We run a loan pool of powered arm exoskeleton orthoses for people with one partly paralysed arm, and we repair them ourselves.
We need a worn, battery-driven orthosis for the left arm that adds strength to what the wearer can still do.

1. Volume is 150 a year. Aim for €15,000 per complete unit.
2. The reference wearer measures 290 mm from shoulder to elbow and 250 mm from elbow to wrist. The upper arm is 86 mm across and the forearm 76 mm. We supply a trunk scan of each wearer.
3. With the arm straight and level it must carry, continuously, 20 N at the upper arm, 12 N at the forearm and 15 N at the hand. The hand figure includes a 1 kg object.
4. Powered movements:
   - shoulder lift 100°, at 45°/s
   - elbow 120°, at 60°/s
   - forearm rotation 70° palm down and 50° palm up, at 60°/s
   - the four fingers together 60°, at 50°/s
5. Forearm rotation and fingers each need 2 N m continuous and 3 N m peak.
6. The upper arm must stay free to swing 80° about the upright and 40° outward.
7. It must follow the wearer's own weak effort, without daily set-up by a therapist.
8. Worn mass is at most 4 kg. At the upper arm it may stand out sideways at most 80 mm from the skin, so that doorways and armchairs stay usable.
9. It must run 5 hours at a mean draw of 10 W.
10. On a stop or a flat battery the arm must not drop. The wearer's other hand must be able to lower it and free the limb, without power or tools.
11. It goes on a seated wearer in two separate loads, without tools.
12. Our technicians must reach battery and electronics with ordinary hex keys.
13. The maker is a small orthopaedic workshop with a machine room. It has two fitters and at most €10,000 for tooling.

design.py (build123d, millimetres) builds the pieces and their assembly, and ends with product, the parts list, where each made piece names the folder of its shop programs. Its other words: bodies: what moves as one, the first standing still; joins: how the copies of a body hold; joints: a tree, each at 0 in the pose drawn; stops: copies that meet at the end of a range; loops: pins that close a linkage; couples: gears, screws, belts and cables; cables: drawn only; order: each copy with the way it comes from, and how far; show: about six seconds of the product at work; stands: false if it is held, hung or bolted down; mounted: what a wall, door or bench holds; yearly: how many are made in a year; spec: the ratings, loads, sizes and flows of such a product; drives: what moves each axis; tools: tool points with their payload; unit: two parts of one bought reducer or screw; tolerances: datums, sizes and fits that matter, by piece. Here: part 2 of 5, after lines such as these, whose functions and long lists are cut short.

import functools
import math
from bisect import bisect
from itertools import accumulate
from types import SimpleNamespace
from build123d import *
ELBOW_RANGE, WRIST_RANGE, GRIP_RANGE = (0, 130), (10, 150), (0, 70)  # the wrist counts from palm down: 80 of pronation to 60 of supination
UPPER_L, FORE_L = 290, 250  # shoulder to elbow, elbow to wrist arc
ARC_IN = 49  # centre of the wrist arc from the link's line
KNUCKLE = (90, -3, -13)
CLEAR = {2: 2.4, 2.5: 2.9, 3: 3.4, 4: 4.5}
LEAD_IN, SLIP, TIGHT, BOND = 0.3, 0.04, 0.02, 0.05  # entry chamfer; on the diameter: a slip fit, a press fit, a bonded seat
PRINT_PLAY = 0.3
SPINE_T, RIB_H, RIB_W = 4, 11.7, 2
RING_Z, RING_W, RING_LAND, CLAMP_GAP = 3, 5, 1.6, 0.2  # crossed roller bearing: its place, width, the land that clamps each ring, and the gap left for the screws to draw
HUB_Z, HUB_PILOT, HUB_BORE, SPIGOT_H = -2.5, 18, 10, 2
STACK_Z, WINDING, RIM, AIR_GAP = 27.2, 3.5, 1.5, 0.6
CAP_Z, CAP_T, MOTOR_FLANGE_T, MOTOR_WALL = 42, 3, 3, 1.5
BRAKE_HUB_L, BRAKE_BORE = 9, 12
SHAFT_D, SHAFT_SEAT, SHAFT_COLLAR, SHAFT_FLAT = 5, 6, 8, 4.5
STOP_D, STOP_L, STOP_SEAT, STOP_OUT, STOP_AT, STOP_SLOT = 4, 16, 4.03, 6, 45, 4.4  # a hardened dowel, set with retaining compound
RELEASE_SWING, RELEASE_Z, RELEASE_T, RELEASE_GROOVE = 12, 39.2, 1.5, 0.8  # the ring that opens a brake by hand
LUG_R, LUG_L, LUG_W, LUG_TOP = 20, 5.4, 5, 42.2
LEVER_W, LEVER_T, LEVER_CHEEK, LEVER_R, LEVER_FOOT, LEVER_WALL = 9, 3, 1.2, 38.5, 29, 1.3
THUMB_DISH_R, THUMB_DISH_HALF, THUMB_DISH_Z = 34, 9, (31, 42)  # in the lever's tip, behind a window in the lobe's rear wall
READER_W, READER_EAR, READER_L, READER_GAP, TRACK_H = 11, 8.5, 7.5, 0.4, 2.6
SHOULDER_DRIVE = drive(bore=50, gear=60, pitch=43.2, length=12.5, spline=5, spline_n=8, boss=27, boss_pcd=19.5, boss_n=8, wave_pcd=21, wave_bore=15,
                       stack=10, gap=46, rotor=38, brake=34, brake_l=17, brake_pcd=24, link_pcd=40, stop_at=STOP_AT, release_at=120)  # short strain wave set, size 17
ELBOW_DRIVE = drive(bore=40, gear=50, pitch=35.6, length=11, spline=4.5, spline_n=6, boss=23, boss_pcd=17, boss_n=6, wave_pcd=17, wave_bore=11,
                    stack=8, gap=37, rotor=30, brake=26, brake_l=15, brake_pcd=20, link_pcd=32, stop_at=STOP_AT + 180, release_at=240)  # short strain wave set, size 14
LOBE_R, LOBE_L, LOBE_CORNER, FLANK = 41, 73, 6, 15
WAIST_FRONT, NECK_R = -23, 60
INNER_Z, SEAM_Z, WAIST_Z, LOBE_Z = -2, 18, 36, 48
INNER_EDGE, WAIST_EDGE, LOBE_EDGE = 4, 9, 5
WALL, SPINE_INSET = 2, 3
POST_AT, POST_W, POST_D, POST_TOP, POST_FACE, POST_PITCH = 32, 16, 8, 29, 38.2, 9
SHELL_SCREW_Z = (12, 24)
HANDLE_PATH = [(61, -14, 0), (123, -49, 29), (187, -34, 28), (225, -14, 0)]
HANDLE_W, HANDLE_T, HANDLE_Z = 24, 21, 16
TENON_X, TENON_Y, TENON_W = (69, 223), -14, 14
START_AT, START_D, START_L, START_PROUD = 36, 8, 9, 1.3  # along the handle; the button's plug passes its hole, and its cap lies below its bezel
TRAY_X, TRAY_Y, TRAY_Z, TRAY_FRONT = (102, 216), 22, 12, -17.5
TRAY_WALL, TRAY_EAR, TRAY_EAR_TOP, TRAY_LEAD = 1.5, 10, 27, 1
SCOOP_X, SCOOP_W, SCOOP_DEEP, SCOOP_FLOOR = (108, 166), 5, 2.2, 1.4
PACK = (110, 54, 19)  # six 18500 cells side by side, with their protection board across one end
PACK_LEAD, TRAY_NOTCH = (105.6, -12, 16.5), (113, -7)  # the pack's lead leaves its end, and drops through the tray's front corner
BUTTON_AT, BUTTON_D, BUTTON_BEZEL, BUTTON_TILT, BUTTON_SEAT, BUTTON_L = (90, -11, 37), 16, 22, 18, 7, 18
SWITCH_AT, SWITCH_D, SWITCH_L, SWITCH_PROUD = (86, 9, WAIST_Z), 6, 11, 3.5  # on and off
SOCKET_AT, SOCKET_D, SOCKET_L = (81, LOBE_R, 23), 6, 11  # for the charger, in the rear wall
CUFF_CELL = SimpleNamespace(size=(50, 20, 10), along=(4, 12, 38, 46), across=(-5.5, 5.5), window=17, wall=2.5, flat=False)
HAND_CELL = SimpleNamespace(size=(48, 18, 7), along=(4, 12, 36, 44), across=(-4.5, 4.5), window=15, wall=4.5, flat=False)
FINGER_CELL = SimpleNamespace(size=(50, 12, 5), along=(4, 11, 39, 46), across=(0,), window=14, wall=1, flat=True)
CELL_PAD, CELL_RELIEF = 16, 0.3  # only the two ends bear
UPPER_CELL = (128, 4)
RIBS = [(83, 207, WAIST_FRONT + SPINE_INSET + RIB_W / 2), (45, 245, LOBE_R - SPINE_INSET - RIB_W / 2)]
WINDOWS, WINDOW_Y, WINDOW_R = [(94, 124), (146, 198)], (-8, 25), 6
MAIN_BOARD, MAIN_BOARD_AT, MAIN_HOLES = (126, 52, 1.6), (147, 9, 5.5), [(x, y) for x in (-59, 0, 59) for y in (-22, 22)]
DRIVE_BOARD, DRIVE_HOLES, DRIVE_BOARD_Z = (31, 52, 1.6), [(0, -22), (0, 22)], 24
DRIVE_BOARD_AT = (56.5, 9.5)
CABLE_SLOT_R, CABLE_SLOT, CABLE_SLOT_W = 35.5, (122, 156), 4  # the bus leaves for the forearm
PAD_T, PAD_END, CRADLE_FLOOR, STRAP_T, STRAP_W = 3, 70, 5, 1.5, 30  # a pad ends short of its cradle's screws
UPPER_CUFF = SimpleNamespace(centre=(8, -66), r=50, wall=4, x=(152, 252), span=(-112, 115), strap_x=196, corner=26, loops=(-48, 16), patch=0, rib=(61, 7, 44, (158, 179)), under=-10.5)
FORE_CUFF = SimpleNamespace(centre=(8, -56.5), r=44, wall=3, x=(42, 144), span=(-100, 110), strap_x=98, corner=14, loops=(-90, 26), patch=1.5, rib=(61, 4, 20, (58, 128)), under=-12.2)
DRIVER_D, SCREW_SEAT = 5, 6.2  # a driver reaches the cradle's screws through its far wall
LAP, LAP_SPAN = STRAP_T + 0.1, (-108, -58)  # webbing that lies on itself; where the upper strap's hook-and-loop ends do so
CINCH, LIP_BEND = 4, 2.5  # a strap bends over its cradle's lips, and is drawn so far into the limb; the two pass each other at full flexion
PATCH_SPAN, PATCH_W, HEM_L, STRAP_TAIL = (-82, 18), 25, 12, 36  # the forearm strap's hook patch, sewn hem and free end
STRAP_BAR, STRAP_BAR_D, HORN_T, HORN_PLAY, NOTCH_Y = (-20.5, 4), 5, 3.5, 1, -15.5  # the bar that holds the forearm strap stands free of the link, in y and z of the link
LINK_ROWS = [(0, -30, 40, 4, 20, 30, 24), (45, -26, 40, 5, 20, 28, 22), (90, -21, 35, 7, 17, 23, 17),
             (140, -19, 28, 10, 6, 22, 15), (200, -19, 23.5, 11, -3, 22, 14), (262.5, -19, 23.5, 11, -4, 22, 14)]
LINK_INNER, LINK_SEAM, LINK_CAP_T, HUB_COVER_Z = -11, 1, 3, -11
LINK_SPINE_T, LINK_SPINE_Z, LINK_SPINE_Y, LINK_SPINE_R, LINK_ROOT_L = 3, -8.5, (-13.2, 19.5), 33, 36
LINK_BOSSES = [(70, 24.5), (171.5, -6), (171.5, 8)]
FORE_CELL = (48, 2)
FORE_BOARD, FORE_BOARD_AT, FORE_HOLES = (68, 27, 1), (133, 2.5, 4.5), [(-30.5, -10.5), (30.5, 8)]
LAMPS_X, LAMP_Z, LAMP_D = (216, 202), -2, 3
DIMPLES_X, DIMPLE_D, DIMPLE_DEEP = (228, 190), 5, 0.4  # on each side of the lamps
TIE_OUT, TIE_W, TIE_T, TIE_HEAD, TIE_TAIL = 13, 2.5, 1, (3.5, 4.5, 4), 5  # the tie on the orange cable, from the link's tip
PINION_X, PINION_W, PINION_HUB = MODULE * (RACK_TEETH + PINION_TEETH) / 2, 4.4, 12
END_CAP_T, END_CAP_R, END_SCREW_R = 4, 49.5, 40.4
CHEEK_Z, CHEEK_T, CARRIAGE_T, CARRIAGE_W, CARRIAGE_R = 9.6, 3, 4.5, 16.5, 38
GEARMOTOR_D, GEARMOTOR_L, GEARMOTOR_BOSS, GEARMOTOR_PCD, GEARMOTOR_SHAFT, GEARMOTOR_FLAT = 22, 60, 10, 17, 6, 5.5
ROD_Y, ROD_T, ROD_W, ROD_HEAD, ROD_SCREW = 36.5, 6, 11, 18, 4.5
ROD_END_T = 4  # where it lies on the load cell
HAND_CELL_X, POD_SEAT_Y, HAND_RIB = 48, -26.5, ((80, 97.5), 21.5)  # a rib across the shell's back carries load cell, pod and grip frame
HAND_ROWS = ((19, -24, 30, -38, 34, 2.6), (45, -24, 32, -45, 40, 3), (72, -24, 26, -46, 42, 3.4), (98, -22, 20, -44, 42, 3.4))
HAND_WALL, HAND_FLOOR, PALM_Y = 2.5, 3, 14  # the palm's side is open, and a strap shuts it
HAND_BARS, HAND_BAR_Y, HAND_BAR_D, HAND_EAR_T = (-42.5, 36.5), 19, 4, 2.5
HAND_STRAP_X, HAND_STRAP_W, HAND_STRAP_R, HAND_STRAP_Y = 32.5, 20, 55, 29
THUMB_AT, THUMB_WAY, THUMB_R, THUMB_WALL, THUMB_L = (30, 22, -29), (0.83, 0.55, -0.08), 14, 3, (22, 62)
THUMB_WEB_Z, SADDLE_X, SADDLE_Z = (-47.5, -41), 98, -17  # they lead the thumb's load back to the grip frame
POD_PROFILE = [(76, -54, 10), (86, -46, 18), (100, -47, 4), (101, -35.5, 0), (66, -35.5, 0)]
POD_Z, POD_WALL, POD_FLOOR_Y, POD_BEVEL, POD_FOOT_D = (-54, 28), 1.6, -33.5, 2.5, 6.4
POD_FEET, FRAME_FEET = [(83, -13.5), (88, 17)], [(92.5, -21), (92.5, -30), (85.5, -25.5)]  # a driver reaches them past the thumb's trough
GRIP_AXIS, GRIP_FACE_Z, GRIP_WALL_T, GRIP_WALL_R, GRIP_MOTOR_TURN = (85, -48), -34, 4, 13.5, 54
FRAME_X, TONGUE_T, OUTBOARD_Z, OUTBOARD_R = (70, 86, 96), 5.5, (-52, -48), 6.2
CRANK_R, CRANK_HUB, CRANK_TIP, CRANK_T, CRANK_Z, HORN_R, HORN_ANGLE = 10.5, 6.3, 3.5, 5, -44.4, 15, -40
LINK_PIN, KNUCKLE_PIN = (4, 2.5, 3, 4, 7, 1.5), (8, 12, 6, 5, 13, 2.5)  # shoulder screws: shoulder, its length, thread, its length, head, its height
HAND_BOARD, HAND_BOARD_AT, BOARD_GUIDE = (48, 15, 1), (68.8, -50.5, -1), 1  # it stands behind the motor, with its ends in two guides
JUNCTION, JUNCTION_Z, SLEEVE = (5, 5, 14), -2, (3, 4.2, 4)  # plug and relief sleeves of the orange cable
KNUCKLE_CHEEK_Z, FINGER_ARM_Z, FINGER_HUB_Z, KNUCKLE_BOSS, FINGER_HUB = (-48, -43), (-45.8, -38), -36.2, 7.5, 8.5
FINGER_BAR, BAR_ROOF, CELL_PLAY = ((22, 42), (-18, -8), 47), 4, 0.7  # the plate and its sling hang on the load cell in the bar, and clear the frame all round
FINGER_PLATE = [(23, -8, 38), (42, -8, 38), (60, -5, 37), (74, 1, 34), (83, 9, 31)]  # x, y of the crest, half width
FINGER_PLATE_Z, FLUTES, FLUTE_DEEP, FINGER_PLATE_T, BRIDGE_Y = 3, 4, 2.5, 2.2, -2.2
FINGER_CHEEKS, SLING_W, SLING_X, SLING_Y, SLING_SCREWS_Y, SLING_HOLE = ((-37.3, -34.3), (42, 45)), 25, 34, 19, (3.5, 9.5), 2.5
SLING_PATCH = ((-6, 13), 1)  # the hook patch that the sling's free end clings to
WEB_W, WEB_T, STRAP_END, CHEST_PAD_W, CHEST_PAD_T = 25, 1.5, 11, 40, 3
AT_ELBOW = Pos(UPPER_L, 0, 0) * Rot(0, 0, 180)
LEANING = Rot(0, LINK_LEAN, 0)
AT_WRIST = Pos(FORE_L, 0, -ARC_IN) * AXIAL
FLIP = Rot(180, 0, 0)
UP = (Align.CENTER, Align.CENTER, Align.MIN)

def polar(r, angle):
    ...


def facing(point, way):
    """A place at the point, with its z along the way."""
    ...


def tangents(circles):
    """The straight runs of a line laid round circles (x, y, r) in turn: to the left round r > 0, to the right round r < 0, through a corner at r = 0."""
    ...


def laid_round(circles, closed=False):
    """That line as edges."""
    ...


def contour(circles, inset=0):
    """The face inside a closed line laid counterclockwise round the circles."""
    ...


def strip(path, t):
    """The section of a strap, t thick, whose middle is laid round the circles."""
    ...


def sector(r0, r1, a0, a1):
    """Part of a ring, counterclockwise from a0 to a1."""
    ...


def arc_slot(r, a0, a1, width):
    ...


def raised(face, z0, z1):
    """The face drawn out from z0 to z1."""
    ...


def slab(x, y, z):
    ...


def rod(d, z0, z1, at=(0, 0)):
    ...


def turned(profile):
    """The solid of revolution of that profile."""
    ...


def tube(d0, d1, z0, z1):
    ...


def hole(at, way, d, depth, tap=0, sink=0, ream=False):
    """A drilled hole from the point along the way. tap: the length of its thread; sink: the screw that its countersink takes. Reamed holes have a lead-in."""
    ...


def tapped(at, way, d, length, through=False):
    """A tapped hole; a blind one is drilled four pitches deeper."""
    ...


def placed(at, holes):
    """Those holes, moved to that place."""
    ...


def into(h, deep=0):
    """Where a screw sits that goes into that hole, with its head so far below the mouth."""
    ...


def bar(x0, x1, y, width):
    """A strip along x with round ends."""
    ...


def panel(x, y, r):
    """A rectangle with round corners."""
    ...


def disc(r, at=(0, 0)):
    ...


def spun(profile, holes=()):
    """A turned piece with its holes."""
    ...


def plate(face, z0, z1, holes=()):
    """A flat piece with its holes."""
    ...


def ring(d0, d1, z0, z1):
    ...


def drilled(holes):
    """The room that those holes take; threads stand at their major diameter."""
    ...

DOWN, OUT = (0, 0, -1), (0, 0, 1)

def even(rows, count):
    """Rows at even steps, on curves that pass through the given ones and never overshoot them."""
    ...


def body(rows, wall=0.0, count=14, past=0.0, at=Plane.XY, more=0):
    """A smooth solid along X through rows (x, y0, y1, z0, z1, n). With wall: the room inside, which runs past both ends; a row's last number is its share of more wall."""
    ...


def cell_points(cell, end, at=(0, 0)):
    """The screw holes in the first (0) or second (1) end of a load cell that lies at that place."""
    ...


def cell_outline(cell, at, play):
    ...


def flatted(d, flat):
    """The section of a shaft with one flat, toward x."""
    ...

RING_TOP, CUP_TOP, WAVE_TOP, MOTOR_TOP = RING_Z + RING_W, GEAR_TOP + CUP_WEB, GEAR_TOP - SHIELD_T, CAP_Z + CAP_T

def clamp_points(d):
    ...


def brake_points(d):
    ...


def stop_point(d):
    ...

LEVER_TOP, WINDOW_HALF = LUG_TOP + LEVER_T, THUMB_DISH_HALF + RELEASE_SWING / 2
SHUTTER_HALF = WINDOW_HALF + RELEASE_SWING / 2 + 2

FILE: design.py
def make_stator(d):
    iron, coil, low, high = d.gear - BOND, d.gear - 2 * RIM, STACK_Z - WINDING, d.stack_top + WINDING
    return spun([(d.gap, STACK_Z), (d.gap + 1, STACK_Z), (d.gap + 1, low, 1), (coil, low, 1), (coil, STACK_Z), (iron, STACK_Z), (iron, d.stack_top), (coil, d.stack_top), (coil, high, 1), (d.gap + 1, high, 1),
                 (d.gap + 1, d.stack_top), (d.gap, d.stack_top)])


def make_magnet_ring(d):
    return ring(d.rotor, d.gap - 2 * AIR_GAP, STACK_Z, d.stack_top)


def make_brake_body(d):
    foot, neck, low, high = CAP_Z - d.brake_l, d.brake - 2 * RELEASE_GROOVE, RELEASE_Z - SLIP, RELEASE_Z + RELEASE_T + SLIP
    profile = [(BRAKE_BORE, foot, 2 * LEAD_IN), (d.brake, foot, 0.5), (d.brake, low), (neck, low), (neck, high), (d.brake, high), (d.brake, CAP_Z, LEAD_IN), (BRAKE_BORE, CAP_Z, LEAD_IN)]
    return spun(profile, [hole((*at, CAP_Z), DOWN, 2.5, 6) for at in brake_points(d)])


def make_release_ring(d):
    """Turned against its spring, it lifts the brake's armature on ball ramps."""
    with BuildPart() as release:
        add(tube(d.brake - 2 * RELEASE_GROOVE + 2 * SLIP, d.brake + 2, RELEASE_Z, RELEASE_Z + RELEASE_T))
        add(slab((d.brake / 2, LUG_R), (-LUG_W / 2, LUG_W / 2), (RELEASE_Z, RELEASE_Z + RELEASE_T)))
        add(slab((LUG_R - LUG_L / 2, LUG_R + LUG_L / 2), (-LUG_W / 2, LUG_W / 2), (RELEASE_Z, LUG_TOP)))
        add(rod(2.5, RELEASE_Z, LUG_TOP, (LUG_R, 0)), mode=Mode.SUBTRACT)
    return release.part


@functools.cache
def make_brake_hub():
    """Its splines have a long lead-in; the brake is held open by current while it slides over them."""
    foot, outside = CUP_TOP + 2.5, BRAKE_BORE - 0.2
    with BuildPart() as hub:
        add(turned([(0, foot), (outside, foot), (outside, foot + BRAKE_HUB_L, 1), (0, foot + BRAKE_HUB_L)]))
        add(raised(flatted(SHAFT_D + BOND, SHAFT_FLAT + BOND), foot, foot + BRAKE_HUB_L), mode=Mode.SUBTRACT)
    return hub.part


def make_encoder_ring(d):
    return ring(d.lip + BOND, d.track, 0, TRACK_H)


def reader_points(d):
    return [(d.od / 2 + READER_L - 3, y) for y in (-READER_EAR, READER_EAR)]


def make_encoder_reader(d):
    """Its head reaches under the gear housing, up to the ring."""
    x0, x1, half = d.od / 2 + 1, d.od / 2 + READER_L, READER_W / 2 - PRINT_PLAY
    with BuildPart() as reader:
        add(slab((d.track / 2 + READER_GAP, x1), (-half, half), (0.2, TRACK_H + 0.2)))
        add(slab((x0, x1), (-half, half), (TRACK_H, SPINE_T)))
        add(raised(panel((x0, x1), (-READER_EAR - 2.5, READER_EAR + 2.5), 1.5), SPINE_T, SPINE_T + 2))
        add([rod(CLEAR[2], SPINE_T, SPINE_T + 2, at) for at in reader_points(d)], mode=Mode.SUBTRACT)
    return reader.part


# ---------------------------------------------------------------- upper housing
def housing_outline():
    neck_y = WAIST_FRONT - NECK_R
    neck_x = (LOBE_R + NECK_R + neck_y * math.cos(math.radians(FLANK))) / math.sin(math.radians(FLANK))
    return [(0, 0, LOBE_R), (neck_x, neck_y, -NECK_R), (UPPER_L - neck_x, neck_y, -NECK_R), (UPPER_L, 0, LOBE_R)]


def lobe_outline():
    x = LOBE_L - LOBE_CORNER
    y = (LOBE_R - LOBE_CORNER - x * math.sin(math.radians(FLANK))) / math.cos(math.radians(FLANK))
    return [(0, 0, LOBE_R), (x, -y, LOBE_CORNER), (x, y, LOBE_CORNER)]


@functools.cache
def housing_skin(wall=0):
    """The upper housing as one solid: a waist, and a drop-shaped lobe over each drive. With wall: the room inside."""
    with BuildPart() as lobe:
        add(raised(contour(lobe_outline(), wall), SEAM_Z + 2, LOBE_Z - wall))
        fillet(lobe.edges().group_by(Axis.Z)[-1], LOBE_EDGE - wall)
    with BuildPart() as skin:
        add(raised(contour(housing_outline(), wall), INNER_Z + wall, WAIST_Z - wall))
        fillet(skin.edges().group_by(Axis.Z)[-1], WAIST_EDGE - wall)
        fillet(skin.edges().group_by(Axis.Z)[0], INNER_EDGE - 1.5 * wall)
        with Locations(Pos(), AT_ELBOW):
            add(lobe.part)
    return skin.part


# Each post's y points at the wall that it carries.
POSTS = [Rot(0, 0, 180 + FLANK) * Pos(-POST_AT, POST_FACE, 0), Pos(POST_AT, POST_FACE, 0),
         Pos(UPPER_L, 0, 0) * Rot(0, 0, 180 - FLANK) * Pos(POST_AT, POST_FACE, 0), Pos(UPPER_L - POST_AT, POST_FACE, 0)]
POST_BASE = [(x, -POST_D / 2 - 0.4) for x in (-POST_PITCH / 2, POST_PITCH / 2)]
BUTTON = Pos(*BUTTON_AT) * Rot(BUTTON_TILT, 0, 0)
DRIVES = ((SHOULDER_DRIVE, Pos()), (ELBOW_DRIVE, AT_ELBOW))
STOP_PINS = [(at * Pos(*stop_point(d))).position for d, at in DRIVES]
SOCKET = facing(SOCKET_AT, (0, 1, 0))
TRAY_SCREW = hole((TRAY_X[0] - TRAY_EAR / 2, LOBE_R, SEAM_Z + 4.7), (0, -1, 0), CLEAR[3], LOBE_R - POST_FACE, sink=3)


def cable_slot():
    return Pos(UPPER_L, 0) * arc_slot(CABLE_SLOT_R, *CABLE_SLOT, CABLE_SLOT_W)


def housing_half(z0, z1, screw_z):
    """The housing's wall between two heights, with its screw pads and the battery's opening."""
    with BuildPart() as half:
        add(housing_skin())
        add(housing_skin(WALL), mode=Mode.SUBTRACT)
        add(slab((-50, UPPER_L + 50), (-50, 50), (z0, z1)), mode=Mode.INTERSECT)
        with Locations(*POSTS):
            add(slab((-5, 5), (0, LOBE_R - POST_FACE - 1), (screw_z - 4.5, screw_z + 4.5)))
            add(drilled([hole((0, LOBE_R - POST_FACE, screw_z), (0, -1, 0), CLEAR[3], 4, sink=3)]), mode=Mode.SUBTRACT)
        add(slab(TRAY_X, (TRAY_Y, 50), (TRAY_Z - PRINT_PLAY, 50)), mode=Mode.SUBTRACT)
    return half.part


@functools.cache
def make_inner_shell():
    with BuildPart() as shell:
        add(housing_half(INNER_Z, SEAM_Z, SHELL_SCREW_Z[0]))
        for (d, at), pin in zip(DRIVES, STOP_PINS):
            add([at * rod(d.track + 2, -5, 1), rod(STOP_D + 1, -5, 1, (pin.X, pin.Y))], mode=Mode.SUBTRACT)
        add(raised(cable_slot(), -5, 1), mode=Mode.SUBTRACT)
        add(raised(cell_outline(CUFF_CELL, UPPER_CELL, 1), -5, 1), mode=Mode.SUBTRACT)
        for x in TENON_X:
            add(slab((x - TENON_W / 2 - PRINT_PLAY, x + TENON_W / 2 + PRINT_PLAY), (-35, 0), (SPINE_T - PRINT_PLAY, 30)), mode=Mode.SUBTRACT)
    return shell.part


@functools.cache
def make_outer_shell():
    with BuildPart() as lip:  # laps behind the inner shell's rim round both lobes
        add(raised(contour(housing_outline(), WALL + 0.25), SEAM_Z - 2, SEAM_Z + 0.5))
        add(raised(contour(housing_outline(), WALL - 0.5), SEAM_Z + 0.5, SEAM_Z + 2))
        add(raised(contour(housing_outline(), WALL + 1.15), SEAM_Z - 2, SEAM_Z + 2), mode=Mode.SUBTRACT)
        add(slab((20, UPPER_L - 20), (-50, 50), (0, 30)), mode=Mode.SUBTRACT)
        add([at * raised(sector(30, LOBE_R, d.release_at - SHUTTER_HALF - RELEASE_SWING, d.release_at + SHUTTER_HALF + RELEASE_SWING), 0, 30) for d, at in DRIVES], mode=Mode.SUBTRACT)  # it passes the brakes' levers
    with BuildPart() as shell:
        add(housing_half(SEAM_Z, LOBE_Z, SHELL_SCREW_Z[1]))
        add(lip.part)
        for x0, x1 in ((TRAY_X[0] - TRAY_WALL, TRAY_X[0]), (TRAY_X[1], TRAY_X[1] + TRAY_WALL)):  # the battery tray's guides run out to its mouth
            add(slab((x0, x1), (-13, LOBE_R), (SEAM_Z, WAIST_Z)) & housing_skin(WALL / 2))
        add(slab((TRAY_X[0] - TRAY_EAR - 2, TRAY_X[0]), (POST_FACE - 8, 50), (SEAM_Z, 50)) & housing_skin(WALL / 2))  # the boss of the tray's screw
        add(slab((TRAY_X[0] - TRAY_EAR - PRINT_PLAY, TRAY_X[0]), (POST_FACE, 50), (SEAM_Z, TRAY_EAR_TOP + PRINT_PLAY)), mode=Mode.SUBTRACT)
        add(into(TRAY_SCREW, TRAY_SCREW.depth) * rod(4, -8, 0), mode=Mode.SUBTRACT)
        with Locations(BUTTON):
            add(turned([(0, -BUTTON_SEAT), (BUTTON_BEZEL - 2, -BUTTON_SEAT), (BUTTON_BEZEL + 1, 0), (0, 0)]))
            add([rod(BUTTON_D + 0.2, -12, 1), rod(BUTTON_BEZEL + 0.6, 0, 10)], mode=Mode.SUBTRACT)
        add([Pos(*SWITCH_AT) * rod(SWITCH_D + PRINT_PLAY, -4, 1), SOCKET * rod(SOCKET_D + PRINT_PLAY, -4, 1)], mode=Mode.SUBTRACT)
        for d, at in DRIVES:  # the windows over the brakes' levers
            add(at * raised(sector(LEVER_R - 1, LOBE_R + 1, d.release_at - WINDOW_HALF, d.release_at + WINDOW_HALF), *THUMB_DISH_Z), mode=Mode.SUBTRACT)
        add(slab((TENON_X[0] - 3, TENON_X[0] + 3), (-35, -15), (SEAM_Z, SEAM_Z + 4)), mode=Mode.SUBTRACT)  # the start button's lead
    return shell.part


@functools.cache
def make_battery_tray():
    x0, x1, top = TRAY_X[0] + PRINT_PLAY, TRAY_X[1] - PRINT_PLAY, WAIST_Z - WALL - PRINT_PLAY
    with BuildPart() as frame:
        add(slab((x0, x1), (TRAY_FRONT, 50), (TRAY_Z, top)))
        chamfer(frame.edges().filter_by(Axis.Z).group_by(Axis.Y)[0], TRAY_LEAD)
        add(housing_skin(WALL + PRINT_PLAY), mode=Mode.INTERSECT)
        add(slab((x0 + TRAY_WALL, x1 - TRAY_WALL), (TRAY_FRONT, 50), (TRAY_Z + 1, 50)), mode=Mode.SUBTRACT)
        add(slab((TRAY_NOTCH[0], x1 - TRAY_LEAD), (WAIST_FRONT + WALL + 0.5, TRAY_FRONT), (TRAY_Z, TRAY_Z + 1)))  # rests on the spine's front rib
        add(raised(panel((x0 + TRAY_WALL, TRAY_NOTCH[0]), (-40, TRAY_NOTCH[1]), 3), 0, 50), mode=Mode.SUBTRACT)  # open to the front, so that the lead runs ahead of the tray as it goes in
    scoop = contour([(SCOOP_X[0] - 3, TRAY_Y, 0), (SCOOP_X[1] + 6, TRAY_Y, 0), (SCOOP_X[1], TRAY_Y + SCOOP_W, 0), (SCOOP_X[0], TRAY_Y + SCOOP_W, 0)])
    with BuildPart() as tray:
        add(housing_skin())
        add(slab((x0, x1), (TRAY_Y + PRINT_PLAY, 50), (TRAY_Z, 50)), mode=Mode.INTERSECT)
        add(housing_skin(WALL) & slab((x0 + TRAY_WALL, x1 - TRAY_WALL), (0, 50), (TRAY_Z + 1, 50)), mode=Mode.SUBTRACT)
        add(frame.part)
        add(slab((TRAY_X[0] - TRAY_EAR, x0 + TRAY_WALL), (POST_FACE, LOBE_R), (SEAM_Z + PRINT_PLAY, TRAY_EAR_TOP)))
        add(slab((x0, SCOOP_X[1] + 8), (TRAY_Y + PRINT_PLAY, TRAY_Y + SCOOP_W + WALL), (WAIST_Z - SCOOP_DEEP - SCOOP_FLOOR, WAIST_Z - 1)))  # the scoop's floor covers the pack
        add([raised(scoop, WAIST_Z - SCOOP_DEEP, WAIST_Z + 1), *drilled([TRAY_SCREW])], mode=Mode.SUBTRACT)
    return tray.part


def start_place():
    a, b = tangents(HANDLE_PATH)[0]
    way = (b - a).normalized()
    out = way.rotate(Axis.Z, -90)
    return facing(a + way * START_AT + out * HANDLE_T / 2 + Vector(0, 0, HANDLE_Z), out)


@functools.cache
def make_handle():
    path = Pos(0, 0, HANDLE_Z) * Wire(laid_round(HANDLE_PATH))
    a, b = tangents(HANDLE_PATH)[0]
    with BuildPart() as handle:
        for wall, mode in ((0, Mode.ADD), (2.5, Mode.SUBTRACT)):
            with BuildSketch(Plane(a + Vector(0, 0, HANDLE_Z), (0, 0, 1), b - a)):
                RectangleRounded(HANDLE_W - 2 * wall, HANDLE_T - 2 * wall, HANDLE_T / 2 - 1 - wall)
            sweep(path=path, mode=mode)
        add(raised(contour(housing_outline(), -0.2), 0, 40), mode=Mode.SUBTRACT)
        for x in TENON_X:
            add(slab((x - TENON_W / 2, x + TENON_W / 2), (-30, TENON_Y + 6), (SPINE_T, SEAM_Z - PRINT_PLAY)))
            add(rod(5, SPINE_T, SPINE_T + 9.5, (x, TENON_Y)), mode=Mode.SUBTRACT)
        add(start_place() * rod(START_D + PRINT_PLAY, -6, 1), mode=Mode.SUBTRACT)
    return handle.part


# ---------------------------------------------------------------- cuffs; z along the arm, angles from the underside (x) toward the link (y)
CUFF = Location(Plane((0, 0, 0), (0, 1, 0), (1, 0, 0)))


def cuff_place(c):
    return Pos(0, *c.centre) * CUFF


def trough(c):
    """Part of a tube with rounded corners."""
    with BuildPart() as part:
        add(raised(sector(c.r - c.wall, c.r, *c.span), *c.x))
        for angle, turn in zip(c.span, (-1, 1)):
            for z, way in zip(c.x, (-1, 1)):
                with BuildSketch(Plane((0, 0, z - way * c.corner), (0, 0, 1), polar(1, angle - turn * math.degrees(c.corner / c.r)) + (0,))):
                    with Locations((way * c.corner, -turn * c.corner)):
                        Rectangle(2 * c.corner - 2, 2 * c.corner - 2)
                    Circle(c.corner + 0.05, mode=Mode.SUBTRACT)
                extrude(amount=c.r + 1, mode=Mode.SUBTRACT)
    return part.part


def cradle(c, cell_at, cell_z, *more):
    """A printed trough with two strap loops, and a boss that hangs on the free end of its load cell."""
    x, y, end, half, out = cell_at[1] - c.centre[0], cell_z - c.centre[1], cell_at[0] + CUFF_CELL.size[0], CUFF_CELL.size[1] / 2, c.r + c.patch + STRAP_T
    rib_at, rib_h, rib_r, rib_x = c.rib
    with BuildPart() as part:
        add(trough(c))
        add(raised(disc(rib_r, polar(c.r + rib_h - rib_r, rib_at)) & sector(c.r - 1, 2 * c.r, *c.span), *rib_x) - slab((-60, 60), (c.under - c.centre[1], 80), c.x))
        add(raised(sector(c.r - c.wall - PAD_T, c.r - 1, PAD_END + 1, c.span[1] - 6), *rib_x))  # comes level with the pad
        for angle in c.loops:
            add(raised(sector(c.r - 1, out + 2.3, angle - 5, angle + 5), c.strap_x - STRAP_W / 2 - 4, c.strap_x + STRAP_W / 2 + 4))
            add(raised(sector(c.r, out + 0.5, angle - 6, angle + 6), c.strap_x - STRAP_W / 2 - 1, c.strap_x + STRAP_W / 2 + 1), mode=Mode.SUBTRACT)
        add(slab((x - half, x + half), (c.r / 2, y), (end - CELL_PAD - 0.5, end + 0.5)) - rod(2 * c.r - c.wall, *c.x))
        for feature in more:
            add(feature)
        for z, across in cell_points(CUFF_CELL, 1, (cell_at[0], x)):
            add(drilled([hole((across, y - deep, z), (0, -1, 0), d, depth) for d, deep, depth in ((CLEAR[3], 0, 20), (SCREW_SEAT, CRADLE_FLOOR, 20), (DRIVER_D, 20, 2 * c.r))]), mode=Mode.SUBTRACT)
    return part.part


def pad_extent(c):
    """Outer radius, angles and length of a cradle's pad."""
    return c.r - c.wall, (c.span[0] + 12, PAD_END), (c.x[0] + c.corner / 3, c.x[1] - c.corner / 3)


def pad(c):
    r, span, z = pad_extent(c)
    return plate(sector(r - PAD_T, r, *span), *z)


def strap(path, width, t):
    with BuildPart() as part:
        add(raised(strip(path, t), -width / 2, width / 2))
    return part.part


def leaving(circle, angle, run):
    """The point a short run along the tangent from the circle, counterclockwise."""
    return *tuple(Vector(circle[:2]) + Vector(polar(abs(circle[2]), angle)) + Vector(polar(run, angle + 90)))[:2], 0


def hemmed(eye, toward):
    """The start of a strap's path: its end lies back on it, and is sewn there, round a bar that it leaves counterclockwise toward that circle."""
    a, b = tangents([eye, toward])[0]
    along = (b - a).normalized()
    inward, bend, neck = along.rotate(Axis.Z, 90), 2 * eye[2], 4 * eye[2]
    return [(*tuple(a + along * (neck + HEM_L) + inward * LAP)[:2], 0), (*tuple(a + along * neck + inward * (LAP + bend))[:2], -bend), eye]


def limb(c):
    """The circle that a strap follows across the front of the limb."""
    return CINCH, 0, c.r - c.wall - PAD_T + STRAP_T / 2


def over_lip(r, angle):
    """The bend that a strap of that radius makes over the lip at that angle."""
    return *polar(r - LIP_BEND + 0.1, angle), LIP_BEND


UPPER_UNDER, UPPER_OVER = ((0, 0, UPPER_CUFF.r + STRAP_T / 2 + layer) for layer in (0, LAP))
UPPER_STRAP = [leaving(UPPER_UNDER, LAP_SPAN[0], -2), UPPER_UNDER, over_lip(UPPER_UNDER[2], UPPER_CUFF.span[1] + 1), limb(UPPER_CUFF),
               over_lip(UPPER_OVER[2], UPPER_CUFF.span[0] - 1), UPPER_OVER, leaving(UPPER_OVER, LAP_SPAN[1], 2)]
FORE_BAR, FORE_ROUND = [at - centre for at, centre in zip(STRAP_BAR, FORE_CUFF.centre)], (0, 0, FORE_CUFF.r + FORE_CUFF.patch + STRAP_T / 2)
FORE_STRAP = [*hemmed((*FORE_BAR, (STRAP_BAR_D + STRAP_T) / 2), limb(FORE_CUFF)), limb(FORE_CUFF), over_lip(FORE_ROUND[2], FORE_CUFF.span[0]), FORE_ROUND, leaving(FORE_ROUND, STRAP_TAIL, 3)]
HORN_X = (FORE_CUFF.strap_x - STRAP_W / 2 - 0.5 - HORN_T, FORE_CUFF.strap_x + STRAP_W / 2 + 0.5 + HORN_T)


@functools.cache
def make_upper_cradle():
    return cradle(UPPER_CUFF, UPPER_CELL, -CUFF_CELL.size[2])


@functools.cache
def make_forearm_cradle():
    """Two horns rise from it into the link's notch and carry the strap's bar, so that the strap pulls on nothing but the cradle."""
    c, (x, y) = FORE_CUFF, FORE_BAR
    under, r = LINK_INNER - 1.5 - c.centre[1], STRAP_BAR_D / 2 + 1
    horn = contour([(x, y, r), (x, under - 10, r), (*polar(c.r - c.wall + 0.5, c.span[1] + 16), 0), (*polar(c.r - c.wall + 0.5, c.span[1] - 8), 0), (polar(c.r, c.span[1] - 8)[0], under - 1.5, 0), (x + r + 2, under - 2, -2)])
    between = (HORN_X[0] + HORN_T, HORN_X[1] - HORN_T)
    horns = raised(horn, *HORN_X) - [slab((-60, 0), (under - 2, 80), between), slab((-60, x + 2), (0, 80), between)]  # the upper strap lies in there at full flexion
    return cradle(c, FORE_CELL, LINK_SPINE_Z + LINK_SPINE_T, horns, rod(STRAP_BAR_D, *HORN_X, FORE_BAR))


def patch_extent():
    """Outer radius, angles and length of the hook patch that the forearm strap's free end clings to."""
    return FORE_CUFF.r + FORE_CUFF.patch, PATCH_SPAN, (FORE_CUFF.strap_x - PATCH_W / 2, FORE_CUFF.strap_x + PATCH_W / 2)


def make_forearm_hook_patch():
    r, span, z = patch_extent()
    return plate(sector(FORE_CUFF.r, r, *span), *z)


def make_upper_pad():
    return pad(UPPER_CUFF)


def make_forearm_pad():
    return pad(FORE_CUFF)


def make_upper_strap():
    return strap(UPPER_STRAP, STRAP_W, STRAP_T)


def make_forearm_strap():
    return strap(FORE_STRAP, STRAP_W, STRAP_T)


# ---------------------------------------------------------------- upper arm: frame and fittings
MAIN_POINTS = [(MAIN_BOARD_AT[0] + x, MAIN_BOARD_AT[1] + y) for x, y in MAIN_HOLES]
DRIVE_BOARDS = [Pos(*DRIVE_BOARD_AT, DRIVE_BOARD_Z), Pos(UPPER_L - DRIVE_BOARD_AT[0], DRIVE_BOARD_AT[1], DRIVE_BOARD_Z) * Rot(0, 0, 180)]
SPINE_HOLES = SimpleNamespace(
    clamp=[h for d, at in DRIVES for h in placed(at, [hole((*p, 0), OUT, CLEAR[3], SPINE_T, sink=3) for p in clamp_points(d)])],
    reader=[h for d, at in DRIVES for h in placed(at, [tapped((*p, SPINE_T), DOWN, 2, SPINE_T, True) for p in reader_points(d)])],
    stop=[hole(at, OUT, STOP_SEAT, SPINE_T, ream=True) for at in STOP_PINS],
    post=[h for at in POSTS for h in placed(at, [hole((*p, 0), OUT, CLEAR[3], SPINE_T, sink=3) for p in POST_BASE])],
    handle=[hole((x, TENON_Y, 0), OUT, CLEAR[4], SPINE_T, sink=4) for x in TENON_X],
    standoff=[h for at in DRIVE_BOARDS for h in placed(at, [hole((*p, -DRIVE_BOARD_Z), OUT, CLEAR[3], SPINE_T, sink=3) for p in DRIVE_HOLES])],
    board=[tapped((*p, MAIN_BOARD_AT[2]), DOWN, 2.5, MAIN_BOARD_AT[2], True) for p in MAIN_POINTS],
    cell=[hole((*at, SPINE_T), DOWN, CLEAR[3], SPINE_T, sink=3) for at in cell_points(CUFF_CELL, 0, UPPER_CELL)])
POST_HOLES = [tapped((*p, SPINE_T), OUT, 3, 7) for p in POST_BASE] + [tapped((0, 0, z), (0, -1, 0), 3, POST_D, True) for z in SHELL_SCREW_Z]


def every(holes):
    return [h for group in vars(holes).values() for h in group]


@functools.cache
def make_upper_spine():
    """The plate that carries both drives."""
    with BuildPart() as spine:
        add(raised(contour(housing_outline(), SPINE_INSET), 0, SPINE_T))
        add([raised(bar(*rib, RIB_W), SPINE_T, RIB_H) for rib in RIBS])
        add([rod(5, SPINE_T, MAIN_BOARD_AT[2], at) for at in MAIN_POINTS])
        add([raised(panel(x, WINDOW_Y, WINDOW_R), 0, SPINE_T) for x in WINDOWS], mode=Mode.SUBTRACT)
        for d, at in DRIVES:
            add(at * turned([(0, 0), (d.opening, 0), (d.opening, RING_Z), (d.ring, RING_Z), (d.ring, SPINE_T), (0, SPINE_T)]), mode=Mode.SUBTRACT)
            add(at * raised(panel((0, d.od / 2 + READER_L + 1.5), (-READER_W / 2, READER_W / 2), 2.2), 0, SPINE_T), mode=Mode.SUBTRACT)
        add(raised(cable_slot(), 0, SPINE_T), mode=Mode.SUBTRACT)
        add(drilled(every(SPINE_HOLES)), mode=Mode.SUBTRACT)
    return spine.part


@functools.cache
def make_shell_post():
    return plate(panel((-POST_W / 2, POST_W / 2), (-POST_D, 0), 1), SPINE_T, POST_TOP, POST_HOLES)


def make_battery():
    with BuildPart() as pack:
        Box(*PACK, align=UP)
        fillet(pack.edges().filter_by(Axis.Y), PACK[2] / 2 - 1)
    return pack.part


BATTERY = Pos(sum(TRAY_X) / 2, TRAY_FRONT + PACK[1] / 2, TRAY_Z + 1)


def make_button_case():
    d = BUTTON_D
    return spun([(0, -BUTTON_L), (d - 2, -BUTTON_L), (d - 2, -12), (d, -12, LEAD_IN), (d, 0), (BUTTON_BEZEL, 0), (BUTTON_BEZEL, 3, 1), (d + 1.1, 3), (d + 1.1, 1), (8.1, 1), (8.1, -6), (0, -6)])


def make_button_knob():
    with BuildPart() as knob:
        add(turned([(0, -5.9), (8, -5.9), (8, 1.1), (BUTTON_D + 1, 1.1), (BUTTON_D + 1, 2), (0, 2)]))
        add(raised(bar(-6, 6, 0, 4), 2, 6.5))
        fillet(knob.edges().group_by(Axis.Z)[-1], 1.2)
    return knob.part


def make_button_nut():
    return ring(BUTTON_D, BUTTON_D + 3, -BUTTON_SEAT - 2.5, -BUTTON_SEAT)


def make_charge_socket():
    return spun([(0, -SOCKET_L), (SOCKET_D, -SOCKET_L, LEAD_IN), (SOCKET_D, 0), (SOCKET_D + 1.5, 0), (SOCKET_D + 1.5, 0.6), (3.6, 0.6), (3.6, -8), (1.3, -8), (1.3, -1), (0, -1)])


def bare_board(size, points, d):
    return plate(panel((-size[0] / 2, size[0] / 2), (-size[1] / 2, size[1] / 2), 2), 0, size[2], [hole((*at, 0), OUT, d, size[2]) for at in points])


def make_main_board():
    return bare_board(MAIN_BOARD, MAIN_HOLES, 2.7)


def make_drive_board():
    return bare_board(DRIVE_BOARD, DRIVE_HOLES, 3.2)


def make_forearm_board():
    return bare_board(FORE_BOARD, FORE_HOLES, 2.2)


def make_hand_board():
    return bare_board(HAND_BOARD, [], 0)

# ---------------------------------------------------------------- forearm link
def link_section(row, wall):
    """Across the link: a flat inner face, a narrow top, a facet that rises to a ridge, and a round belly."""
    x, top, bottom, edge_z, ridge_y, ridge_z, belly_z = row
    corners = [(top + 4, LINK_INNER + 4, 4), (bottom - 5, LINK_INNER + 5, 5), (bottom - 14, belly_z - 8, 14), (ridge_y + 2, ridge_z - 7, 7), (top + 5, edge_z - 4, 5)]
    return Plane.YZ.offset(x) * contour(corners, wall).outer_wire()


def elbow_room(wall):
    """What the upper housing needs when the elbow is fully bent, with 5 degrees to spare."""
    r = LOBE_R + 1 + wall
    return raised(contour([(0, 0, r), (*polar(100, 185 + ELBOW_RANGE[1]), r - 100 * math.sin(math.radians(FLANK)))]), HUB_Z - wall, 60)


@functools.cache
def link_skin(wall=0):
    """The link as one solid, with its hub behind the elbow's lobe. With wall: the room inside."""
    rows = even(LINK_ROWS, 9)
    rows[0][0] += wall
    rows[-1][0] += wall
    with BuildPart() as hub:
        add(rod(2 * (LOBE_R - wall), HUB_COVER_Z + wall, HUB_Z + wall))
        fillet(hub.edges().group_by(Axis.Z)[0], INNER_EDGE - wall)
    with BuildPart() as skin:
        add(Solid.make_loft([link_section(row, wall) for row in rows]))
        add(LEANING.inverse() * elbow_room(wall), mode=Mode.SUBTRACT)
        add(slab((HORN_X[0] - HORN_PLAY - wall, HORN_X[1] + HORN_PLAY + wall), (-60, NOTCH_Y + wall), (-30, 40)), mode=Mode.SUBTRACT)  # the strap's slot; the cradle's horns fill the edge in front of it
        add(LEANING.inverse() * hub.part)
    return skin.part


LINK_TIP, WING_TOP = FORE_L - CHEEK_Z - CARRIAGE_T - 0.5, -3.5  # where the wrist's carriage begins, and how far its wings reach into the link


def link_outer_side():
    """Where the link's outer shell lies: beyond the seam and clear of the hub, and all round the tip."""
    return slab((-10, 300), (-60, 60), (LINK_SEAM, 60)) + slab((LINK_TIP, 300), (-60, 60), (-30, 60)) - LEANING.inverse() * rod(2 * LOBE_R + 1, -30, 60)


@functools.cache
def link_wall():
    with BuildPart() as wall:
        add(link_skin())
        add(link_skin(WALL), mode=Mode.SUBTRACT)
        add(LEANING.inverse() * slab((0, LOBE_R + 6), (LINK_SPINE_Y[0] - 0.5, LINK_SPINE_Y[1] + 0.5), (HUB_Z - 4, HUB_Z + 0.3)), mode=Mode.SUBTRACT)  # the spine leaves the hub
        add(AT_WRIST * rod(2 * END_CAP_R + 1.6, -CHEEK_Z - 0.3, CHEEK_Z + 0.3), mode=Mode.SUBTRACT)  # the arc runs through
        add([slab((LINK_TIP, 300), (-CARRIAGE_W - 0.4, CARRIAGE_W + 0.4), (-30, 0)), slab((LINK_TIP, 300), (-60, 60), (-30, WING_TOP))], mode=Mode.SUBTRACT)
    return wall.part


def cell_window(length):
    """The opening round the free end of the forearm's load cell, and the cradle's boss."""
    end, half = FORE_CELL[0] + CUFF_CELL.size[0], CUFF_CELL.size[1] / 2 + 1
    return panel((end - length, end + 2), (FORE_CELL[1] - half, FORE_CELL[1] + half), 2.2)


def lamp_place(x):
    return facing((x, LINK_ROWS[-1][1], LAMP_Z), (0, -1, 0))


@functools.cache
def make_link_inner_shell():
    with BuildPart() as shell:
        add(link_wall())
        add(link_outer_side(), mode=Mode.SUBTRACT)
        for at in LINK_BOSSES:
            add(rod(10, LINK_INNER + 1, LINK_SPINE_Z, at))
            add(drilled([hole((*at, LINK_INNER), OUT, CLEAR[3], 4, sink=3)]), mode=Mode.SUBTRACT)
        add(raised(cell_window(CELL_PAD + 2), -15, -5), mode=Mode.SUBTRACT)
        add([lamp_place(x) * rod(LAMP_D + PRINT_PLAY, -4, 1) for x in LAMPS_X], mode=Mode.SUBTRACT)
        add([lamp_place(x) * rod(DIMPLE_D, -DIMPLE_DEEP, 1) for x in DIMPLES_X], mode=Mode.SUBTRACT)
    return shell.solids().sort_by(SortBy.VOLUME)[-1]


@functools.cache
def make_link_outer_shell():
    with BuildPart() as shell:
        add(link_wall())
        add(link_outer_side(), mode=Mode.INTERSECT)
        for at in LINK_BOSSES:
            add(rod(8, LINK_SPINE_Z + LINK_SPINE_T, 30, at) & link_skin(WALL / 2))
            add(rod(4, LINK_SPINE_Z + LINK_SPINE_T, LINK_SPINE_Z + LINK_SPINE_T + 8, at), mode=Mode.SUBTRACT)
    return shell.part


CAP_SCREW_Z = PINION_X - ARC_IN
CABLE_EXIT = (18.6, 2)  # y and z of the orange cable in the cap


@functools.cache
def make_link_cap():
    tip = LINK_ROWS[-1][0]
    with BuildPart() as cap:
        extrude(Face(link_section(LINK_ROWS[-1], 0)), LINK_CAP_T, dir=(1, 0, 0))
        fillet(cap.edges().group_by(Axis.X)[-1], 2)
        add(slab((tip, tip + 0.1), (-30, 30), (-30, 30)), mode=Mode.SUBTRACT)
        add(AT_WRIST * rod(2 * CARRIAGE_R, 0, 30), mode=Mode.SUBTRACT)
        add([AT_WRIST * rod(3, 0, CHEEK_Z + CHEEK_T + 1, at) for at in SLIDE_POINTS], mode=Mode.SUBTRACT)  # room for the tips of the pad's screws
        add(drilled([hole((tip + LINK_CAP_T, 0, CAP_SCREW_Z), (-1, 0, 0), CLEAR[3], 4, sink=3), hole((tip + LINK_CAP_T, *CABLE_EXIT), (-1, 0, 0), SLEEVE[1] + 2 * BOND, 4)]), mode=Mode.SUBTRACT)
        add(slab((tip, tip + 5), (CABLE_EXIT[0], 30), (CABLE_EXIT[1] - SLEEVE[0] / 2, CABLE_EXIT[1] + SLEEVE[0] / 2)), mode=Mode.SUBTRACT)  # the cable is laid in from the side, with its plugs on
        add(slab((tip - 2.5, tip + 0.5), (CARRIAGE_W + PRINT_PLAY, LINK_ROWS[-1][2] - WALL - PRINT_PLAY), (WING_TOP, -0.8)))  # keeps the cap from turning on its screw
    return cap.part


def make_cable_sleeve():
    return ring(*SLEEVE[:2], 0, SLEEVE[2])


def make_cable_tie():
    r, (length, width, height) = SLEEVE[0] / 2, TIE_HEAD
    with BuildPart() as tie:
        Cylinder(r + TIE_T, TIE_W)
        add(slab((r, r + length), (-width / 2, width / 2), (-height / 2, height / 2)))
        add(slab((r, r + length + TIE_TAIL), (-TIE_T / 2, TIE_T / 2), (-TIE_W / 2, TIE_W / 2)))
        Cylinder(r, height, mode=Mode.SUBTRACT)
    return tie.part


# ---------------------------------------------------------------- hand
CELL_SEAT_Y = -ROD_Y + ROD_END_T + HAND_CELL.size[2]
HAND_CELL_POINTS = [cell_points(HAND_CELL, end, (HAND_CELL_X, 0)) for end in (0, 1)]
LID_SCREWS = [(-38, z) for z in (-29, 22)]  # y, z
HAND_SEATS = [(x, CELL_SEAT_Y, z) for x, z in HAND_CELL_POINTS[1]] + [(x, POD_SEAT_Y, z) for x, z in FRAME_FEET + POD_FEET]  # what the hand shell's screws draw on
HAND_EARS = [HAND_STRAP_X - HAND_STRAP_W / 2 - 0.5 - HAND_EAR_T, HAND_STRAP_X + HAND_STRAP_W / 2 + 0.5]


@functools.cache
def make_hand_shell():
    """A shell over the back of the hand, with a bar for the strap on each rim, and a half trough behind the thumb."""
    thumb = Location(Plane(THUMB_AT, (THUMB_WAY[1], -THUMB_WAY[0], 0), THUMB_WAY))  # its x points at the fingers
    on_thumb = lambda along, across: (*tuple((thumb * Pos(across, 0, along)).position)[:2], 0)
    x0, x1, bed = HAND_EARS[1], FRAME_X[0] - 2, HAND_CELL.size[1] / 2 + PRINT_PLAY
    back = [(x0 + 14, POD_SEAT_Y + 14, 14), (SADDLE_X, POD_SEAT_Y, 0), (SADDLE_X, -14, 0), (x1 + 8, -2, -12)]
    web = contour([*back, (79, 18, -16), on_thumb(THUMB_L[1] - 1, -0.5), on_thumb(THUMB_L[1] - 1, -7), on_thumb(THUMB_L[0] + 1, -7), (x0, 30, 0)])
    with BuildPart() as saddle:
        add([raised(web, *THUMB_WEB_Z), raised(contour([*back[:3], (x0, -10, 0)]), THUMB_WEB_Z[1], SADDLE_Z)])
        fillet([e for e in saddle.faces().sort_by(Axis.Z)[0].edges() if e.center().X < SADDLE_X - 1 and e.center().Y < 20 and (e.center().X < x0 + 8 or e.center().Y < -20)], 3)
    with BuildPart() as shell:
        add(body(HAND_ROWS, 0, 6))
        add(slab((0, 120), (PALM_Y, 60), (-60, 60)), mode=Mode.SUBTRACT)
        add(raised(contour([(120, 60, 0), (54, 60, 0), (62, 14, 8), (80, -8, -12), (99, -26, 0), (120, -26, 0)]), -12, 60), mode=Mode.SUBTRACT)  # palm and knuckles lie free
        add(raised(contour([(120, 20, 0), (62, 20, 0), (x1 + 8, -2, 12), (120, -14, 0)]), -60, -12), mode=Mode.SUBTRACT)  # so does the forefinger's knuckle
        add([saddle.part, thumb * raised(sector(THUMB_R - THUMB_WALL, THUMB_R, 90, 270), *THUMB_L)])
        add([facing((x, POD_SEAT_Y, z), (0, 1, 0)) * rod(9, 0, 7) for x, z in POD_FEET])
        add(slab(HAND_RIB[0], (POD_SEAT_Y, -18), (SADDLE_Z, HAND_RIB[1])))
        add(slab((HAND_CELL_X, 120), (-40, CELL_SEAT_Y), (-bed, bed)), mode=Mode.SUBTRACT)  # the load cell's bed
        for z, way in zip(HAND_BARS, (-1, 1)):
            ear = contour([(HAND_BAR_Y, z, 3), (PALM_Y - 1.5, z - 10 * way, 1), (0, z - 8 * way, 1), (6, z - way, 1)][::-way])
            add([CUFF * raised(ear, x, x + HAND_EAR_T) for x in HAND_EARS])
        add([body(HAND_ROWS, HAND_WALL, 6, 1), thumb * rod(2 * (THUMB_R - THUMB_WALL) + 0.2, THUMB_L[0] - 4, THUMB_L[1] + 1)], mode=Mode.SUBTRACT)
        add([CUFF * rod(HAND_BAR_D, HAND_EARS[0] + 1, HAND_EARS[1] + 1, (HAND_BAR_Y, z)) for z in HAND_BARS])
        add(slab((x1, 120), (-30, 0), (-60, KNUCKLE_CHEEK_Z[1] + PRINT_PLAY)), mode=Mode.SUBTRACT)
        add(drilled([hole((x, y + deep, z), (0, 1, 0), d, 10) for x, y, z in HAND_SEATS for d, deep in ((CLEAR[3], 0), (SCREW_SEAT, HAND_FLOOR))]), mode=Mode.SUBTRACT)
    return shell.solids().sort_by(SortBy.VOLUME)[-1]


def hand_strap_path():
    """Across the heel of the hand: sewn round the thumb side's bar, and turned back round the other onto its own hook and loop."""
    arch, eye = (HAND_STRAP_Y - HAND_STRAP_R, sum(HAND_BARS) / 2), -(HAND_BAR_D + STRAP_T) / 2
    lap = (*arch, -HAND_STRAP_R - LAP)
    return [leaving(lap, -5, 2), lap, (HAND_BAR_Y, HAND_BARS[0], eye), (*arch, HAND_STRAP_R), (HAND_BAR_Y, HAND_BARS[1], eye), lap, leaving(lap, 0, -2)]


def make_hand_strap():
    return strap(hand_strap_path(), HAND_STRAP_W, STRAP_T)


GRIP_MOTOR, POD_REAR = Pos(*GRIP_AXIS, GRIP_FACE_Z) * Rot(0, 0, GRIP_MOTOR_TURN) * FLIP, POD_PROFILE[-1][0] + POD_WALL + 0.2
POD_EYE = Vector(POD_REAR + JUNCTION[0] / 2, POD_FLOOR_Y - 2 - JUNCTION[1] / 2, JUNCTION_Z - JUNCTION[2] / 2 - 0.5 - SLEEVE[2])  # takes the orange cable's pull off its plug

ON_HAND_BOARD = Location(Plane(HAND_BOARD_AT, DOWN, (1, 0, 0)))


@functools.cache
def make_pod():
    """The floor under the grip's motor; the lid's rim rests on it."""
    rear, (length, width, thick), play = POD_REAR, HAND_BOARD, PRINT_PLAY / 2
    with BuildPart() as pod:
        add(slab((rear, POD_PROFILE[-2][0]), (POD_FLOOR_Y - 2, POD_FLOOR_Y), (GRIP_FACE_Z + PRINT_PLAY, POD_Z[1])))
        add([facing((x, POD_SEAT_Y, z), (0, -1, 0)) * rod(POD_FOOT_D, 0, 10) for x, z in POD_FEET])
        add([slab((rear, rear + 8), (y - 3, POD_FLOOR_Y), (z - 3.5, z + 3.5)) for y, z in LID_SCREWS])
        with Locations(ON_HAND_BOARD):  # the board slides into two guides, and the lid keeps it there
            for end in (-1, 1):
                add(slab(sorted(end * (length / 2 + far) for far in (-BOARD_GUIDE, 1.6)), (-3.5, POD_FLOOR_Y - HAND_BOARD_AT[1]), (rear - HAND_BOARD_AT[0], thick + 1.4)))
            add(slab((-length / 2 - play, length / 2 + play), (-width, width / 2), (-play, thick + play)), mode=Mode.SUBTRACT)
        add(drilled([hole((x, POD_SEAT_Y, z), (0, -1, 0), 2.3, 10) for x, z in POD_FEET] + [hole((rear, y, z), (1, 0, 0), 1.7, 8) for y, z in LID_SCREWS]), mode=Mode.SUBTRACT)
        add(GRIP_MOTOR * rod(GEARMOTOR_D + 0.6, -GEARMOTOR_L - 2, 0), mode=Mode.SUBTRACT)
        with Locations(POD_EYE):
            add(slab((-4, 4), (-3.7, 4.5), (0, SLEEVE[2])))
            add([rod(SLEEVE[1] + 2 * BOND, 0, SLEEVE[2]), slab((-SLEEVE[0] / 2, SLEEVE[0] / 2), (-4, 0), (0, SLEEVE[2]))], mode=Mode.SUBTRACT)  # the cable is laid in from above
        add(slab((rear - 1, rear + 5.5), (-40, -30), (8, 18)), mode=Mode.SUBTRACT)  # the load cells' leads come up here
    return pod.part


@functools.cache
def make_pod_lid():
    rear, rim = POD_PROFILE[-1][:2]
    end = lambda part, k: [e for e in part.edges().group_by(Axis.Z)[k] if e.center().Y < rim - 0.1]
    with BuildPart() as room:
        add(raised(contour([*((x, y, r - POD_WALL) for x, y, r in POD_PROFILE[:3]), (99, -30, 0), (rear + POD_WALL, -30, 0)]), POD_Z[0] + POD_WALL, POD_Z[1] - POD_WALL))
        chamfer(end(room, -1), POD_BEVEL - 1.2)
    with BuildPart() as lid:
        add(raised(contour(POD_PROFILE), *POD_Z))
        fillet(end(lid, 0), 1.2)
        chamfer(end(lid, -1), POD_BEVEL)
        add(room.part, mode=Mode.SUBTRACT)
        add(slab((94, 110), (-50, -30), (POD_Z[0] + POD_WALL, CRANK_Z + CRANK_T + PRINT_PLAY)), mode=Mode.SUBTRACT)  # the link comes out
        add(slab((60, 70), (-43, -30), (POD_EYE.Z - 11, POD_EYE.Z + SLEEVE[2] + PRINT_PLAY)), mode=Mode.SUBTRACT)  # the orange cable goes in
        add(drilled([hole((rear, y, z), (1, 0, 0), 2.5, 3) for y, z in LID_SCREWS]), mode=Mode.SUBTRACT)
    return lid.part


HORN, HORN_Z = polar(HORN_R, HORN_ANGLE), CRANK_Z - LINK_PIN[1] - KNUCKLE[2]
FINGER_CELL_Y, FINGER_CELL_Z = FINGER_BAR[1][0] + BAR_ROOF, FINGER_ARM_Z[1] + 0.5
ON_FINGER_CELL = Location(Plane((sum(FINGER_BAR[0]) / 2, FINGER_CELL_Y, FINGER_CELL_Z), OUT, (0, 1, 0)))
FINGER_HOLES = SimpleNamespace(
    pivot=[hole((0, 0, z), way, KNUCKLE_PIN[0] + 2, (FINGER_HUB_Z - FINGER_ARM_Z[0]) / 2, ream=True) for z, way in ((FINGER_ARM_Z[0], OUT), (FINGER_HUB_Z, DOWN))],
    cell=placed(ON_FINGER_CELL, [hole((*at, -BAR_ROOF), OUT, CLEAR[3], BAR_ROOF, sink=3) for at in cell_points(FINGER_CELL, 0)]))
FINGER_PLATE_HOLES = placed(ON_FINGER_CELL, [hole((*at, 11), DOWN, CLEAR[3], 11 - FINGER_CELL.size[2], sink=3) for at in cell_points(FINGER_CELL, 1)])


@functools.cache
def make_finger_frame():
    (x0, x1), (y0, y1), half = FINGER_BAR
    room = FINGER_CELL.size[1] / 2 + CELL_PLAY
    with BuildPart() as frame:
        add(slab((x0, x1), (y0, y1), (-half, half)))
        fillet(frame.edges().filter_by(Axis.X).group_by(Axis.Y)[0].sort_by(Axis.Z)[-1], 8)
        chamfer([e for face in (frame.faces().sort_by(Axis.X)[k] for k in (0, -1)) for e in face.edges() if e.center().Y < y1 - 0.1], 0.8)
        add(raised(contour([(0, 0, FINGER_HUB), (*HORN, 5.5), (x0 + 2, y0 + 1, 0), (x1 - 1, y0 + 1, 0), (x1 - 4, -4, 3), (19, 4, -5)]), *FINGER_ARM_Z))
        add([rod(2 * FINGER_HUB - 0.4, FINGER_ARM_Z[1], FINGER_HUB_Z), rod(9, FINGER_ARM_Z[1], HORN_Z, HORN)])
        with Locations(ON_FINGER_CELL):  # the load cell's room; its first end bears on the roof
            add([slab((-0.5, CELL_PAD), (-room, room), (0, 10)), slab((CELL_PAD, 74), (-room, room), (-CELL_PLAY, 10))], mode=Mode.SUBTRACT)
        add(slab((x0, x0 + 5), (y1 - 4.5, y1), (FINGER_CELL_Z + 7, FINGER_CELL_Z + 10)), mode=Mode.SUBTRACT)  # its lead
        add([rod(4, FINGER_ARM_Z[0], HORN_Z, HORN), *drilled(every(FINGER_HOLES))], mode=Mode.SUBTRACT)
    return frame.part


def flute_section(x, crest, half):
    """Four arches side by side, one over each finger."""
    step, edges, ends = 2 * half / FLUTES, [], []
    for y in (crest, crest + FINGER_PLATE_T):
        z = [FINGER_PLATE_Z - half + k * step for k in range(FLUTES + 1)]
        edges += [Edge.make_three_point_arc((x, y + FLUTE_DEEP, a), (x, y, (a + b) / 2), (x, y + FLUTE_DEEP, b)) for a, b in zip(z, z[1:])]
        ends.append([(x, y + FLUTE_DEEP, z[k]) for k in (0, -1)])
    return Wire([*edges, *(Edge.make_line(a, b) for a, b in zip(*ends))])


@functools.cache
def make_finger_plate():
    """The fluted plate, on a bridge with a cheek at each end for the sling."""
    (x0, x1), (_, y1), _ = FINGER_BAR
    top, length, (_, width, thick) = y1 + CELL_PLAY, FINGER_CELL.size[0], FINGER_CELL.size
    cheeks = [contour([(x0 - 1.5, top, 0), (x1 + 4, top, 0), (44, 11, 3), (23.5, 11, 3)]), contour([(20, -3, 4), (x0 + 1, top, 0), (x1 + 4, top, 0), (54, -2, 3), (52, 11, 3), (23, 11, 3)])]
    boss = (FINGER_CHEEKS[0][0], FINGER_CHEEKS[0][1] + 2.2)  # for the sling's screws
    with BuildPart() as plate:
        add(Solid.make_loft([flute_section(x, y + 0.9, w) for x, y, w in FINGER_PLATE]))
        add(slab((x0 + 0.5, x1), (top, BRIDGE_Y), (FINGER_CHEEKS[0][0], FINGER_CHEEKS[1][1])))
        add([raised(cheek, *z) for cheek, z in zip(cheeks, FINGER_CHEEKS)])
        add(raised(Pos(SLING_X, 0) * Rot(0, 0, 90) * bar(0, SLING_SCREWS_Y[1], 0, 7), *boss))
        add(ON_FINGER_CELL * slab((length - CELL_PAD, length), (-width / 2, width / 2), (thick, thick + 3)))
        add([*drilled(FINGER_PLATE_HOLES), *(into(h) * rod(h.sink, 0, 3) for h in FINGER_PLATE_HOLES), *(rod(1.7, *boss, (SLING_X, y)) for y in SLING_SCREWS_Y)], mode=Mode.SUBTRACT)
    return plate.part


SLING_Z = (FINGER_CHEEKS[0][0] - WEB_T / 2, FINGER_CHEEKS[1][1] + SLING_PATCH[1] + WEB_T / 2)
SLING_PATH = [(0, SLING_Z[0], 0), (SLING_Y - 5, SLING_Z[0] + 5, 5), (SLING_Y - 5, SLING_Z[1] - 5, 5), (SLING_PATCH[0][0], SLING_Z[1], 0)]


def make_finger_sling():
    """Screwed on at the thumb's side; its other end peels off, which frees the fingers without power."""
    with BuildPart() as sling:
        add(strap(SLING_PATH, SLING_W, WEB_T))
        add(drilled([hole((y, SLING_Z[0] - 2, 0), (0, 1, 0), SLING_HOLE, 4) for y in SLING_SCREWS_Y]), mode=Mode.SUBTRACT)
    return sling.part


def sling_patch_outline():
    return panel((SLING_X - SLING_W / 2, SLING_X + SLING_W / 2), SLING_PATCH[0], 3)
